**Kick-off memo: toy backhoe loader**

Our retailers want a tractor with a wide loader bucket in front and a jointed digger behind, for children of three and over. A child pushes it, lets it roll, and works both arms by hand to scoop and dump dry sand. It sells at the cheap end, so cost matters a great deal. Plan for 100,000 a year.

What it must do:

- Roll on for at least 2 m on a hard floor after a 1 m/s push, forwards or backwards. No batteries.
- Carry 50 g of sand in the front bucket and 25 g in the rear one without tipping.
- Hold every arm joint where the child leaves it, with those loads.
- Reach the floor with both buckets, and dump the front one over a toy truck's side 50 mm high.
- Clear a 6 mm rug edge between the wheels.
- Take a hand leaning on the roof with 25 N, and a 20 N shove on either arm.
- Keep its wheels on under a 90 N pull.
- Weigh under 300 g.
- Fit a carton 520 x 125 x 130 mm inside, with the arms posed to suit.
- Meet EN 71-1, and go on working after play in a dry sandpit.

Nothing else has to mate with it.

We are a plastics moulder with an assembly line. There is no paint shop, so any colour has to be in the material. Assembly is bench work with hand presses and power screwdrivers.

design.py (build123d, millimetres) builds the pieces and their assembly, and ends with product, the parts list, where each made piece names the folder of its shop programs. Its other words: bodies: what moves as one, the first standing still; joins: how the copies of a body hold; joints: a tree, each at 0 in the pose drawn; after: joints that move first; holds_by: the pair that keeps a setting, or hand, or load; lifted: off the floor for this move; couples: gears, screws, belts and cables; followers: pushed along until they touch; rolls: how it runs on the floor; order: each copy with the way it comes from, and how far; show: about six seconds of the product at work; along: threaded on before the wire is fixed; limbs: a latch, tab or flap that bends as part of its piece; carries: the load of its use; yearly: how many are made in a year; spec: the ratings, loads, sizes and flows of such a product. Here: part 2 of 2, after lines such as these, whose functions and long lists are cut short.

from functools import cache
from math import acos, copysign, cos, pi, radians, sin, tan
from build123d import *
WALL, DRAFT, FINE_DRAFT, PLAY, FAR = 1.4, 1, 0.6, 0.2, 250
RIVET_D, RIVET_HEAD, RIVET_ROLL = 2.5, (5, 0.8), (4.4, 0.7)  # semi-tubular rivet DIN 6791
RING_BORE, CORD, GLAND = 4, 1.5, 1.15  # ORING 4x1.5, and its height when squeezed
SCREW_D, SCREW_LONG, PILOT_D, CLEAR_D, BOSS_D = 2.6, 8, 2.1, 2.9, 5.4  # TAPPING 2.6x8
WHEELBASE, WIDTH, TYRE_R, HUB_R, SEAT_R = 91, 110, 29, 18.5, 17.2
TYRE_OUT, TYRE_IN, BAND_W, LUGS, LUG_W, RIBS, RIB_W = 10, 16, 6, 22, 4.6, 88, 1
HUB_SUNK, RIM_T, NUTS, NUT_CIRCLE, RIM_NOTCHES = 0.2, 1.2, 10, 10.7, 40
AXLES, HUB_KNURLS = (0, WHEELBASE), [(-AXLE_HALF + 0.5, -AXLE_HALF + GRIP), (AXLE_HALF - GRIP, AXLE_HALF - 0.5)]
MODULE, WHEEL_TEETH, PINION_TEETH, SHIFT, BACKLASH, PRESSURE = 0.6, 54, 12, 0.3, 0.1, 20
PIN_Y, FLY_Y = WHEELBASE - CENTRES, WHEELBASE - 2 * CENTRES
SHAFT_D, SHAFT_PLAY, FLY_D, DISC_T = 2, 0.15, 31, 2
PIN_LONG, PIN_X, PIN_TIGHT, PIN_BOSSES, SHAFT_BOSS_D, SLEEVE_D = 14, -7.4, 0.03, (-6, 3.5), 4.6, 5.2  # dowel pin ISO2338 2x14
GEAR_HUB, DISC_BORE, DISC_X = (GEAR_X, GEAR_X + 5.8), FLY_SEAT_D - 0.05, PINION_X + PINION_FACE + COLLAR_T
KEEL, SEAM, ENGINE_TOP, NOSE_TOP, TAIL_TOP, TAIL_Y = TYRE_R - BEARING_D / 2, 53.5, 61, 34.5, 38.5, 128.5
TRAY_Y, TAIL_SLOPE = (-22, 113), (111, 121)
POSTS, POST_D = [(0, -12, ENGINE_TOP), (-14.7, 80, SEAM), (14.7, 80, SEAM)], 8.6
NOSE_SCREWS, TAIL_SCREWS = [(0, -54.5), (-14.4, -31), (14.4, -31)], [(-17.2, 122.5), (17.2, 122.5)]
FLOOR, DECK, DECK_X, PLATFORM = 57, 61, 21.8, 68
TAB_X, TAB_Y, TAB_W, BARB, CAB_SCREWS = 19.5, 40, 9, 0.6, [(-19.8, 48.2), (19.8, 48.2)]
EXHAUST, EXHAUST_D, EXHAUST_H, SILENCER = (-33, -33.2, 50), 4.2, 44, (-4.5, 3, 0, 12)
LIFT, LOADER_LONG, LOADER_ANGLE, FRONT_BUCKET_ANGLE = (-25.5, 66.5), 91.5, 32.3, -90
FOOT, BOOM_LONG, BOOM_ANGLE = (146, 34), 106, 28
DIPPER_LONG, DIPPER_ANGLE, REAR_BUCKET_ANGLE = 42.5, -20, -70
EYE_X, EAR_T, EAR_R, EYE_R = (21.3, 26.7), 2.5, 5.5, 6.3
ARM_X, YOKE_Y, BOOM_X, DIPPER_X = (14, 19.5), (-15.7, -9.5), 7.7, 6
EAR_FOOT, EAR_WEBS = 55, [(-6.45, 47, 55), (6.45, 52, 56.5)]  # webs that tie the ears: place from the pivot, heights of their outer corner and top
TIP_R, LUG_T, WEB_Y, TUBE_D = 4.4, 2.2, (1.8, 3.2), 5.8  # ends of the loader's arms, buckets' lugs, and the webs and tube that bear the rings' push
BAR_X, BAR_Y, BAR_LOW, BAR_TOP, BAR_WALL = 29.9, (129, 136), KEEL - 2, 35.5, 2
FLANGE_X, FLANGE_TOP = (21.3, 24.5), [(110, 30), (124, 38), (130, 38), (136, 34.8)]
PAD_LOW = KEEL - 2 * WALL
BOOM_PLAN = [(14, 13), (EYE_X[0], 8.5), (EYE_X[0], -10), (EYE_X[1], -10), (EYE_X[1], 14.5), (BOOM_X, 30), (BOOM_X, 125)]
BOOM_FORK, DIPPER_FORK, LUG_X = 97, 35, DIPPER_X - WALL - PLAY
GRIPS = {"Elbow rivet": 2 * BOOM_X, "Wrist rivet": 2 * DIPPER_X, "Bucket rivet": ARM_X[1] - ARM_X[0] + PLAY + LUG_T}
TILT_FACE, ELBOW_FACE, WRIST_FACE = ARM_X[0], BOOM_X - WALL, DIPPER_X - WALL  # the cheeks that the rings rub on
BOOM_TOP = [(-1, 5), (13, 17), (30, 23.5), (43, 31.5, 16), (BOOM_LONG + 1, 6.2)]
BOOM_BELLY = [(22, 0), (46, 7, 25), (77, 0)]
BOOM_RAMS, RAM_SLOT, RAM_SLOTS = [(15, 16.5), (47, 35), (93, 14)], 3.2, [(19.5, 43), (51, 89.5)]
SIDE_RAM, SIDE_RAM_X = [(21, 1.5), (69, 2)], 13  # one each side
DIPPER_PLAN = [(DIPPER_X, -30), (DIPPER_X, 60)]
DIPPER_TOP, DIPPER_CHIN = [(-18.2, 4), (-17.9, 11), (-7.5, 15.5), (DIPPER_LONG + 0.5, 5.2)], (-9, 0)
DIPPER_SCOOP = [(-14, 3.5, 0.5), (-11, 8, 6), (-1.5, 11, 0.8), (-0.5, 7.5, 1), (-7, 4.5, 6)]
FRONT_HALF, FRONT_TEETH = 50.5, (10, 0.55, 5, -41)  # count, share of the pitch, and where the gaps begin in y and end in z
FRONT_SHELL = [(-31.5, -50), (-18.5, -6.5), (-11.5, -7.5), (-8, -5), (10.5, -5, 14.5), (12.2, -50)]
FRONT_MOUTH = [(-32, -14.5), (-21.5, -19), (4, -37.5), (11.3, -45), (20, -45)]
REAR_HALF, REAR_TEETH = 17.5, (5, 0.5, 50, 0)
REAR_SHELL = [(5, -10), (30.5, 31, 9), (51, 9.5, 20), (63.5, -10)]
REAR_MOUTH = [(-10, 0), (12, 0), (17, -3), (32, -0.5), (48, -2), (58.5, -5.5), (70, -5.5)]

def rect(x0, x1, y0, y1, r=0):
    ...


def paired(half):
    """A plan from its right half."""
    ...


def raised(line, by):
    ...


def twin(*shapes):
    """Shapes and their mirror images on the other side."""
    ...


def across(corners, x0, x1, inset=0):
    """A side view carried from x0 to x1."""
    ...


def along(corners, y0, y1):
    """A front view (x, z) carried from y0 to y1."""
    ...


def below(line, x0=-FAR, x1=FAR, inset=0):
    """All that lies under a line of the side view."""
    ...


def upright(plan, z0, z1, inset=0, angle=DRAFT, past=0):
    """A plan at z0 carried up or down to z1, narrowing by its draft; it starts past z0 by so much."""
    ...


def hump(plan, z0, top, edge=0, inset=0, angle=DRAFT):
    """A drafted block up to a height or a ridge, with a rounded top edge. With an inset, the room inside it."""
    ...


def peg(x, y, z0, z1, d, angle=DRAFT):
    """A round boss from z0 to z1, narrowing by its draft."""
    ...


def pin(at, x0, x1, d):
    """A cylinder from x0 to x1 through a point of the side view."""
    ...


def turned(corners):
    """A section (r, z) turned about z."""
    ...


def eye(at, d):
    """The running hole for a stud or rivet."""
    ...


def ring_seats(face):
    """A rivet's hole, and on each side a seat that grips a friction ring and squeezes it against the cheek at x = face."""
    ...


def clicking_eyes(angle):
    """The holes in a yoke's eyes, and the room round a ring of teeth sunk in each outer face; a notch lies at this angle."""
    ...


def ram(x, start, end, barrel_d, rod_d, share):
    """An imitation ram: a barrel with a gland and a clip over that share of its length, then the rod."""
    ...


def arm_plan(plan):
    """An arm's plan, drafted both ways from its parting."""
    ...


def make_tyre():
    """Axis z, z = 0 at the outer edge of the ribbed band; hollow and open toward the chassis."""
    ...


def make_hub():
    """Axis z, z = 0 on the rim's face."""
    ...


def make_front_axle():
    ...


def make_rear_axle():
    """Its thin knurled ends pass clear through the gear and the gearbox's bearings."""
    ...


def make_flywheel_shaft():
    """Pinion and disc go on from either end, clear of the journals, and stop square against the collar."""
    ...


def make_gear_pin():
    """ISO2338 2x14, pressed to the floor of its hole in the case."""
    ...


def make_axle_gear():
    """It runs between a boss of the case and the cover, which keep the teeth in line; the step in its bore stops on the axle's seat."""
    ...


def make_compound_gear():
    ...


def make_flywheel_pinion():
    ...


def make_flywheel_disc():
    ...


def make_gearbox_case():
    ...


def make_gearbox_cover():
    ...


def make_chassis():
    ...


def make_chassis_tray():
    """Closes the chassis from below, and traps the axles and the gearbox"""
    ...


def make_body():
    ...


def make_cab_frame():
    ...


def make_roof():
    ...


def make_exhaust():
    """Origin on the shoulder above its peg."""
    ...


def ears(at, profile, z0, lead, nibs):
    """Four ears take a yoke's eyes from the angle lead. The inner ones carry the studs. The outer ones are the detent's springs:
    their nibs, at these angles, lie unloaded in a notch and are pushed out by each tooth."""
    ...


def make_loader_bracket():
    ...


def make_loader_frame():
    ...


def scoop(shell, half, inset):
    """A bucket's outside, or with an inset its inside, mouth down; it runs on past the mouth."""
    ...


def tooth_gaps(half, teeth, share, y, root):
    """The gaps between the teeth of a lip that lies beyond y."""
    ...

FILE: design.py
def make_front_bucket():
    with BuildPart() as bucket:
        add(scoop(FRONT_SHELL, FRONT_HALF, 0))
        add(twin(across([(7, -21, 1), (11, -21), (11.9, -46), (5.5, -46)], 0, FAR) & upright(rect(45, FRONT_HALF + 0.6, -FAR, FAR), -50, 0, angle=1.5)))  # wear strips
        add(upright(paired([(34, -28), (FRONT_HALF - 0.2, -24, 2), (FRONT_HALF - 0.2, -16)]), -24, -10) & below(raised(FRONT_MOUTH, 1.6)))  # spill guard
        add(scoop(FRONT_SHELL, FRONT_HALF, WALL), mode=Mode.SUBTRACT)
        add(below(FRONT_MOUTH), mode=Mode.SUBTRACT)
        add(tooth_gaps(FRONT_HALF, *FRONT_TEETH), mode=Mode.SUBTRACT)
        # lugs between the arms, with seats for the rings
        x = ARM_X[0] - PLAY
        lug = across([(-6.5, -6), (-4, 4.5, 4), (4, 4.5, 4), (6.5, -9)], 0, FAR) - scoop(FRONT_SHELL, FRONT_HALF, WALL / 2)
        add(twin(lug & upright(rect(x - LUG_T, x, -9, 9), -TIP_R, 6, angle=FINE_DRAFT, past=6)))
        add(ring_seats(TILT_FACE), mode=Mode.SUBTRACT)
    return bucket.part


def make_digger_bracket():
    (y, z), bar = FOOT, rect(-BAR_X, BAR_X, *BAR_Y)
    with BuildPart() as bracket:
        add(hump(bar, BAR_LOW, BAR_TOP, 0.8))
        add(hump(bar, BAR_LOW, BAR_TOP, inset=BAR_WALL), mode=Mode.SUBTRACT)
        add(ears(FOOT, [(BAR_Y[1] - 1, BAR_LOW), (BAR_Y[1] - 1, BAR_TOP - 0.8), (y - EAR_R, BAR_TOP), (y - EAR_R + 0.5, z + EAR_R, 3.5),
                        (y + EAR_R - 0.5, z + EAR_R, 4.5), (y + EAR_R, z - 4, 3), (y - 4, BAR_LOW)], z - 4, 0, (270,)))
        # a channel round the chassis's tail, whose flanges run on through the bar, and pads under its screws
        tongue = TRAY_Y[1] + 0.5, BAR_Y[0] + 1
        add(twin(upright(rect(*FLANGE_X, tongue[0], BAR_Y[1] - 0.5), BAR_LOW, 40, angle=FINE_DRAFT) & below(FLANGE_TOP) - hump(bar, BAR_LOW, BAR_TOP, inset=BAR_WALL),
                 upright(rect(FLANGE_X[0] - 0.2, FLANGE_X[1], BAR_Y[0] + 0.7, BAR_Y[1] - 0.7), BAR_TOP - WALL, BAR_LOW, angle=FINE_DRAFT),
                 upright(rect(12, FLANGE_X[1] - 0.2, 116, tongue[1]), BAR_LOW, PAD_LOW)))
        add(upright(rect(-FLANGE_X[0] - 1, FLANGE_X[0] + 1, *tongue), BAR_LOW, KEEL))
        add([peg(*at, PAD_LOW, KEEL, CLEAR_D, 0) for at in TAIL_SCREWS], mode=Mode.SUBTRACT)
    return bracket.part


def fork(half, y):
    """The gap between two cheeks above the parting, open upward."""
    return upright(rect(WALL - half, half - WALL, y, FAR), 0, 30, angle=-FINE_DRAFT)


@cache
def boom_channel():
    """The room under the boom, and the arch of its foot."""
    top = below([(4.6, -15), (5, 10.1), *BOOM_TOP[1:]], inset=WALL) + along(rect(-FAR, FAR, -30, 0), BOOM_FORK, FAR)
    plan = [*BOOM_PLAN[:4], (*BOOM_PLAN[4], 13), *BOOM_PLAN[5:]]  # the legs' walls thicken where they bend
    return (upright(paired(plan), 0, 35, WALL, FINE_DRAFT, 15) & top) + along(paired([(21, -9), (20.5, 3), (14, 9)]), 0, 17)


def make_boom():
    elbow, (foot, knee, head) = (BOOM_LONG, 0), BOOM_RAMS
    side = across([*BOOM_TOP, (BOOM_LONG, -6.3), *BOOM_BELLY[::-1], (13, -3), (0, -5.3)], -FAR, FAR)
    side += [pin(elbow, -FAR, FAR, 13), pin((0, 0), -FAR, FAR, 2 * EYE_R)]
    with BuildPart() as boom:
        add(side & arm_plan(paired(BOOM_PLAN)))
        add([boom_channel(), fork(BOOM_X, BOOM_FORK)], mode=Mode.SUBTRACT)
        for y0, y1 in RAM_SLOTS:  # slots through which the core forms the rams
            add(along(rect(-RAM_SLOT, RAM_SLOT, 0, 40), y0, y1), mode=Mode.SUBTRACT)
        add([ram(0, foot, knee, 3.5, 2.6, 0.55), ram(0, knee, head, 3.4, 2.4, 0.68)])
        add([hump(rect(-2.2, 2.2, 42.7, 51.3), 24, 38, 1.5) - boom_channel(), hump(rect(-2.2, 2.2, 89.2, 95), 8, 18, 1.5) - boom_channel()])
        add(twin(ram(SIDE_RAM_X, *SIDE_RAM, 3.2, 2.4, 0.55) - boom_channel()))
        add(twin(pin(SIDE_RAM[1], BOOM_X - 1, SIDE_RAM_X + 2.5, 4.4)))
        # a rib that stiffens the elbow's cheeks, eyes and detents
        add(upright(rect(-BOOM_X + 1, BOOM_X - 1, BOOM_FORK - WALL, BOOM_FORK), 9.6, 2))
        add([*clicking_eyes(-BOOM_ANGLE), eye(elbow, RIVET_D)], mode=Mode.SUBTRACT)
    return boom.part


def dipper_channel():
    top = below([(-18.3, 0), *DIPPER_TOP[1:]], inset=WALL) + along(rect(-FAR, FAR, -30, 0), DIPPER_FORK, FAR)
    return upright(paired(DIPPER_PLAN), 0, 20, WALL, FINE_DRAFT, 15) & top

def make_dipper():
    wrist = (DIPPER_LONG, 0)
    side = across([*DIPPER_TOP, (DIPPER_LONG, -5), (-4, -5.5, 4), DIPPER_CHIN], -FAR, FAR) + pin(wrist, -FAR, FAR, 10.6)
    with BuildPart() as dipper:
        add(side & arm_plan(paired(DIPPER_PLAN)))
        add(ram(0, (7, 12.9), (33.5, 7.5), 3.5, 2.4, 0.72))
        add(across([(9, 13), (10.5, 16.8, 0.4), (25, 13.3), (27, 14.5, 0.4), (27.5, 9.5)], -0.6, 0.6))  # the ram's pipe
        add(across([(4.5, 12), (5.5, 17, 1.5), (10, 16.5, 1.5), (11, 11)], -2.2, 2.2))
        add(across([(31, 6.5), (31.5, 11, 1), (34.3, 11, 1), (34.8, 6)], -2.2, 2.2))
        add([dipper_channel(), fork(DIPPER_X, DIPPER_FORK), *twin(across(DIPPER_SCOOP, DIPPER_X - 0.55, FAR))], mode=Mode.SUBTRACT)
        # two webs and two pads behind the rings' seats, and the eyes
        stiffeners = [rect(-DIPPER_X + 1, DIPPER_X - 1, way * WEB_Y[0], way * WEB_Y[1]) for way in (1, -1)]
        stiffeners += [rect(way * (ELBOW_FACE - GLAND - 1.2), way * (DIPPER_X - 1), -TIP_R, TIP_R) for way in (1, -1)]
        add([upright(plan, 14, -TIP_R, angle=FINE_DRAFT) & below(DIPPER_TOP, inset=WALL / 2) for plan in stiffeners])
        add([*ring_seats(ELBOW_FACE), eye(wrist, RIVET_D)], mode=Mode.SUBTRACT)
    return dipper.part


def make_rear_bucket():
    ribs = [upright(rect(x - 0.9, x + 0.9, 0, 54), -6, 40, angle=FINE_DRAFT) for x in (-8, 0, 8)]
    room = scoop(REAR_SHELL, REAR_HALF, WALL) - [r - scoop(REAR_SHELL, REAR_HALF, WALL + 0.5) - below([(0, 4), (60, 4)]) for r in ribs]
    with BuildPart() as bucket:
        add([scoop(REAR_SHELL, REAR_HALF, 0), *[r & across(REAR_SHELL, -FAR, FAR, -0.6) for r in ribs]])
        add([below(REAR_MOUTH), *tooth_gaps(REAR_HALF, *REAR_TEETH)], mode=Mode.SUBTRACT)
        lug = across([(0, -3.5), (12, 0), (14, 0), (21, 13), (0, 3.8)], 0, FAR) + pin((0, 0), 0, FAR, 2 * TIP_R)
        add(twin(lug & arm_plan(rect(LUG_X - 2, LUG_X, -10, 30))))
        # a tube that ties the lugs, and seats for the rings
        add(pin((0, 0), -LUG_X + 1, LUG_X - 1, TUBE_D))
        add([room, *ring_seats(WRIST_FACE)], mode=Mode.SUBTRACT)
    return bucket.part


def make_rivet(grip):
    """As set: the head bears on z = 0, and the hollow end is rolled over at z = -grip."""
    (head_d, head_t), (roll_d, roll_t), r = RIVET_HEAD, RIVET_ROLL, RIVET_D / 2
    with BuildPart() as rivet:
        add(turned([(0, head_t), (head_d / 2, head_t, 0.6), (head_d / 2, 0), (r, 0), (r, -grip), (roll_d / 2, -grip),
                    (roll_d / 2, -grip - roll_t, 0.5), (r - 0.35, -grip - roll_t, 0.5), (r - 0.35, 1 - grip), (0, 1.5 - grip)]))
    return rivet.part


def make_elbow_rivet():
    return make_rivet(GRIPS["Elbow rivet"])


def make_wrist_rivet():
    return make_rivet(GRIPS["Wrist rivet"])


def make_bucket_rivet():
    return make_rivet(GRIPS["Bucket rivet"])


def make_friction_ring():
    with BuildPart() as ring:
        Torus((RING_BORE + CORD) / 2, CORD / 2)
    return ring.part


def make_screw():
    """TAPPING 2.6x8, pan head with a cross recess."""
    with BuildPart() as screw:
        add(turned([(0, -SCREW_LONG), (0.25, -SCREW_LONG), (SCREW_D / 2, -6), (SCREW_D / 2, 0), (2.45, 0), (2.45, 2.15, 1), (0, 2.15)]))
        with Locations((0, 0, 2.15)), PolarLocations(0, 2, angular_range=180):
            Box(2.6, 0.6, 2.2, mode=Mode.SUBTRACT)
    return screw.part


def reach(start, long, angle):
    return start[0] + long * cos(radians(angle)), start[1] + long * sin(radians(angle))


TIP = reach(LIFT, -LOADER_LONG, LOADER_ANGLE)
ELBOW = reach(FOOT, BOOM_LONG, BOOM_ANGLE)

WRIST = reach(ELBOW, DIPPER_LONG, DIPPER_ANGLE)

if __name__ == "__main__":
    tyre, hub, screw = make_tyre(), make_hub(), make_screw()
    shaft = lambda y, x=0: Location((x, y, TYRE_R), (0, 90, 0))
    arm = lambda at, angle: Location((0, *at), (angle, 0, 0))
    wheels = [Location((0, y, TYRE_R), (0, 90 * side, 0)) for y in AXLES for side in (1, -1)]
    pivot = lambda at, x: Location((x, *at), (0, copysign(90, x), 0))
    rings = [pivot(at, side * (face - GLAND / 2)) for at, face in ((TIP, TILT_FACE), (ELBOW, ELBOW_FACE), (WRIST, WRIST_FACE)) for side in (1, -1)]
    screws = [(x, y, z - 2 * WALL) for x, y, z in POSTS]
    screws += [(*at, z) for places, z in ((NOSE_SCREWS, NOSE_TOP - WALL), (TAIL_SCREWS, PAD_LOW), (CAB_SCREWS, FLOOR - WALL)) for at in places]
    assembly = Compound(children=[
        Location() * make_chassis(),  # Chassis
        Location() * make_chassis_tray(),  # Chassis tray
        Location() * make_body(),  # Body
        Location() * make_cab_frame(),  # Cab frame
        Location() * make_roof(),  # Roof
        Location(EXHAUST) * make_exhaust(),  # Exhaust
        *[at * Pos(0, 0, WIDTH / 2 - TYRE_OUT) * tyre for at in wheels],  # Tyre
        *[at * Pos(0, 0, WIDTH / 2 - HUB_SUNK) * hub for at in wheels],  # Hub
        shaft(0) * make_front_axle(),  # Front axle
        shaft(WHEELBASE) * make_rear_axle(),  # Rear axle
        shaft(PIN_Y) * make_gearbox_case(),  # Gearbox case
        shaft(PIN_Y) * make_gearbox_cover(),  # Gearbox cover
        shaft(WHEELBASE) * make_axle_gear(),  # Axle gear
        shaft(PIN_Y, PIN_X) * make_gear_pin(),  # Gear pin
        shaft(PIN_Y) * make_compound_gear(),  # Compound gear
        shaft(FLY_Y) * make_flywheel_shaft(),  # Flywheel shaft
        shaft(FLY_Y) * make_flywheel_pinion(),  # Flywheel pinion
        shaft(FLY_Y, DISC_X) * make_flywheel_disc(),  # Flywheel disc
        Location() * make_loader_bracket(),  # Loader bracket
        arm(LIFT, LOADER_ANGLE) * make_loader_frame(),  # Loader frame
        arm(TIP, FRONT_BUCKET_ANGLE) * make_front_bucket(),  # Front bucket
        Location() * make_digger_bracket(),  # Digger bracket
        arm(FOOT, BOOM_ANGLE) * make_boom(),  # Boom
        arm(ELBOW, DIPPER_ANGLE) * make_dipper(),  # Dipper
        arm(WRIST, REAR_BUCKET_ANGLE) * make_rear_bucket(),  # Rear bucket
        *[at * make_friction_ring() for at in rings],  # Friction ring
        *[pivot(TIP, x) * make_bucket_rivet() for x in (ARM_X[1], -ARM_X[1])],  # Bucket rivet
        pivot(ELBOW, -BOOM_X) * make_elbow_rivet(),  # Elbow rivet
        pivot(WRIST, -DIPPER_X) * make_wrist_rivet(),  # Wrist rivet
        *[Location(at, (180, 0, 0)) * screw for at in screws],  # Screw
    ])

BLACK, YELLOW, GREY, RED, WHITE = "#1c1c1e plastic", "#ffb01e plastic", "#9c9c9e plastic", "#d92b30 plastic", "#f0f0f0 plastic"
MADE = [("PP", BLACK, ["Chassis", "Chassis tray", "Cab frame", "Exhaust", "Loader frame", "Boom", "Dipper"]), ("PP", YELLOW, ["Body"]),
        ("PP", WHITE, ["Roof"]), ("PP", RED, ["Hub"]), ("HDPE", BLACK, ["Tyre"]),
        ("PP", GREY, ["Loader bracket", "Front bucket", "Digger bracket", "Rear bucket"]), ("ABS", WHITE, ["Gearbox case", "Gearbox cover"]),
        ("acetal (POM)", WHITE, ["Axle gear", "Flywheel pinion"]), ("PA6", WHITE, ["Compound gear"]), ("steel DC01", "zinc steel", ["Flywheel disc"]),
        ("cold-heading steel C10C", "zinc steel", ["Front axle", "Rear axle", "Flywheel shaft"])]
BOUGHT = {"Screw": {"bought": "TAPPING 2.6x8"}, "Gear pin": {"bought": f"ISO2338 {SHAFT_D}x{PIN_LONG}"},
          "Friction ring": {"bought": f"ORING {RING_BORE}x{CORD}", "material": "rubber NBR"},
          **{name: {"bought": f"semi-tubular rivet DIN 6791 {RIVET_D}x{round(grip + 1.6)}", "material": "cold-heading steel C10C", "finish": "blackened steel", "set": True}
             for name, grip in GRIPS.items()}}

UP, DOWN, RIGHT, LEFT = [0, 0, 1], [0, 0, -1], [1, 0, 0], [-1, 0, 0]
# Pivots: name, carried by, moves, place, sense, range, the two that hold it, and what must be raised first
PIVOTS = [("lift", "frame", "loader", LIFT, -1, [-1.5, 139], ["lift ear right", "Loader frame-1"], {}),
          ("tilt", "loader", "front bucket", TIP, 1, [-53, 139], ["Friction ring-1", "Loader frame-1"], {"lift": 40}),
          ("boom", "frame", "boom", FOOT, 1, [-119, 74], ["boom ear right", "Boom-1"], {"curl": 90}),
          ("dipper", "boom", "dipper", ELBOW, 1, [-101, 7], ["Friction ring-3", "Boom-1"], {"boom": 40}),
          ("curl", "dipper", "rear bucket", WRIST, 1, [-103, 144], ["Friction ring-5", "Dipper-1"], {})]
# Outer ears, which bend at each click: joint, piece, what they ride on, root and far corner in the side view, and the right one's axis
SPRUNG = [("lift", "Loader bracket-1", "Loader frame-1", (LIFT[0] - 8.5, EAR_WEBS[1][2] + 0.1), (LIFT[0] + 8.5, LIFT[1] + 7), (1, 0)),
          ("boom", "Digger bracket-1", "Boom-1", (BAR_Y[1] + 0.5, BAR_LOW - 1), (FOOT[0] + 7, FOOT[1] + 7), (0, -1))]
EAR_X, SIDES = EYE_X[1] + PLAY + EAR_T / 2, (("right", 1), ("left", -1))


def put(copy, way=None, travel=0):
    return {"put": [copy], "from": way, "travel": travel} if way else {"put": [copy]}


def ringed(piece, first):
    return {"group": piece.lower(), "steps": [put(f"{piece}-1"), put(f"Friction ring-{first}", RIGHT, 5), put(f"Friction ring-{first + 1}", LEFT, 5)]}


def screwed(*numbers):
    return {"put": [f"Screw-{k}" for k in numbers], "from": DOWN, "travel": 55}


product = {
    "name": "Toy backhoe loader",
    "yearly": 100000,
    "pieces": {name: {"folder": name.lower().replace(" ", "_"), "material": material, "finish": finish}
               for material, finish, names in MADE for name in names} | BOUGHT,
    "bodies": {"frame": ["Chassis-1"],
               "front wheels": ["Front axle-1", "Hub-1", "Hub-2", "Tyre-1", "Tyre-2"],
               "rear wheels": ["Rear axle-1", "Axle gear-1", "Hub-3", "Hub-4", "Tyre-3", "Tyre-4"],
               "compound gear": ["Compound gear-1"], "flywheel": ["Flywheel shaft-1", "Flywheel pinion-1", "Flywheel disc-1"],
               "loader": ["Loader frame-1", "Bucket rivet-1", "Bucket rivet-2"], "front bucket": ["Front bucket-1", "Friction ring-1", "Friction ring-2"],
               "boom": ["Boom-1", "Elbow rivet-1"], "dipper": ["Dipper-1", "Friction ring-3", "Friction ring-4", "Wrist rivet-1"],
               "rear bucket": ["Rear bucket-1", "Friction ring-5", "Friction ring-6"]},
    "joins": [["Cab frame-1", "Body-1", "snap"], ["Roof-1", "Cab frame-1", "snap"], ["Exhaust-1", "Loader bracket-1", "snap"],
              *[[f"Hub-{k}", f"Tyre-{k}", "snap"] for k in (1, 2, 3, 4)],
              *[[f"Hub-{k}", "Front axle-1" if k < 3 else "Rear axle-1", "press"] for k in (1, 2, 3, 4)],
              ["Axle gear-1", "Rear axle-1", "press"], ["Gear pin-1", "Gearbox case-1", "press"], ["Gearbox cover-1", "Gearbox case-1", "glue"],
              *[[copy, "Flywheel shaft-1", "press"] for copy in ("Flywheel pinion-1", "Flywheel disc-1")],
              ["Loader frame-1", "Loader bracket-1", "snap"], ["Boom-1", "Digger bracket-1", "snap"]],  # both yokes snap over their studs and then turn on them
    "limbs": [{"name": f"{name} ear {side}", "of": copy, "box": [[s * EAR_X - 3, *root], [s * EAR_X + 3, *corner]],
               "at": [s * EAR_X, *root], "axis": [0, s * axis[0], s * axis[1]], "range": [0, 5.5]}
              for name, copy, _, root, corner, axis in SPRUNG for side, s in SIDES],
    "followers": [{"joint": f"{name} ear {side}", "between": [f"{name} ear {side}", arm], "toward": -1} for name, _, arm, *_ in SPRUNG for side, _ in SIDES],
    "joints": [*[{"name": name, "type": "hinge", "on": "frame", "moves": name, "at": [0, y, TYRE_R], "axis": [1, 0, 0]}
                 for name, y in (("front wheels", 0), ("rear wheels", WHEELBASE), ("compound gear", PIN_Y), ("flywheel", FLY_Y))],
               *[{"name": name, "type": "hinge", "on": on, "moves": moves, "at": [0, *at], "axis": [way, 0, 0], "range": span, "holds_by": pair, "after": after,
                  "lifted": name == "boom"}  # the floor ends the boom's fall; it swings on below only when the toy is lifted or stands at an edge
                 for name, on, moves, at, way, span, pair, after in PIVOTS]],
    "couples": [{"follows": "compound gear", "drive": "rear wheels", "ratio": -WHEEL_TEETH / PINION_TEETH, "between": ["Compound gear-1", "Axle gear-1"]},
                {"follows": "flywheel", "drive": "compound gear", "ratio": -WHEEL_TEETH / PINION_TEETH, "between": ["Flywheel pinion-1", "Compound gear-1"]}],
    "rolls": {"along": [0, -1, 0], "wheels": [["front wheels", "Tyre-1"], ["rear wheels", "Tyre-3"]], "driven_by": "rear wheels"},  # a push spins the flywheel up, which then drives these wheels
    "order": [
        {"group": "driven axle", "steps": [put("Rear axle-1"), put("Axle gear-1", RIGHT, 60)]},
        {"group": "flywheel", "steps": [put("Flywheel shaft-1"), put("Flywheel pinion-1", LEFT, 12), put("Flywheel disc-1", RIGHT, 12)]},
        *[{"group": f"wheel {k}", "steps": [put(f"Tyre-{k}"), put(f"Hub-{k}", RIGHT if k % 2 else LEFT, 35)]} for k in (1, 2, 3, 4)],
        {"group": "motor", "steps": [put("Gearbox case-1"), put("Gear pin-1", RIGHT, 20), put("@driven axle", RIGHT, 60), put("Compound gear-1", RIGHT, 60),
                                     put("@flywheel", RIGHT, 60), put("Gearbox cover-1", RIGHT, 50), put("@wheel 3", RIGHT, 30), put("@wheel 4", LEFT, 30)]},
        {"group": "front wheels", "steps": [put("Front axle-1"), put("@wheel 1", RIGHT, 30), put("@wheel 2", LEFT, 30)]},
        {"group": "top", "steps": [put("Body-1"), put("Cab frame-1", UP, 50), screwed(9, 10), put("Roof-1", UP, 15)]},
        put("Chassis-1"), put("Loader bracket-1", UP, 50), screwed(4, 5, 6),
        put("@motor", DOWN, 60), put("@front wheels", DOWN, 60), put("Chassis tray-1", DOWN, 60), put("@top", UP, 40), screwed(1, 2, 3),
        put("Digger bracket-1", DOWN, 30), screwed(7, 8),
        ringed("Front bucket", 1), ringed("Dipper", 3), ringed("Rear bucket", 5),
        {"group": "loader", "steps": [put("Loader frame-1"), put("@front bucket", [0, *reach((0, 0), -1, LOADER_ANGLE)], 20),
                                      put("Bucket rivet-1", RIGHT, 25), put("Bucket rivet-2", LEFT, 25)]},
        {"group": "digger", "steps": [put("Boom-1"), put("@dipper", [0, *reach((0, 0), 1, DIPPER_ANGLE)], 40), put("Elbow rivet-1", LEFT, 25),
                                      put("@rear bucket", [0, *reach((0, 0), 1, REAR_BUCKET_ANGLE)], 20), put("Wrist rivet-1", LEFT, 25)]},
        put("Exhaust-1", UP, 30), put("@loader", UP, 60), put("@digger", [0, 1, 0], 30)],
    "show": [{"move": {"tilt": 6}, "seconds": 0.3}, {"move": {"rear wheels": 200}, "seconds": 1.2},
             {"move": {"lift": 60, "tilt": -30}, "seconds": 1}, {"move": {"tilt": 120}, "seconds": 0.8},
             {"move": {"tilt": 0, "lift": 30, "boom": 30, "curl": 60}, "seconds": 1}, {"move": {"dipper": -60, "curl": -30}, "seconds": 1},
             {"move": {"boom": 60}, "seconds": 0.6}, {"move": {"dipper": 0, "curl": 60, "rear wheels": 0}, "seconds": 1}],
    "carries": [{"on": ["Front bucket-1"], "newtons": 0.6}, {"on": ["Rear bucket-1"], "newtons": 0.3}, {"on": ["Roof-1"], "newtons": 30}],  # 40 and 20 cm3 of sand, and a child's hand
    "spec": {"size": [WIDTH, None, None], "grams": 220},
}
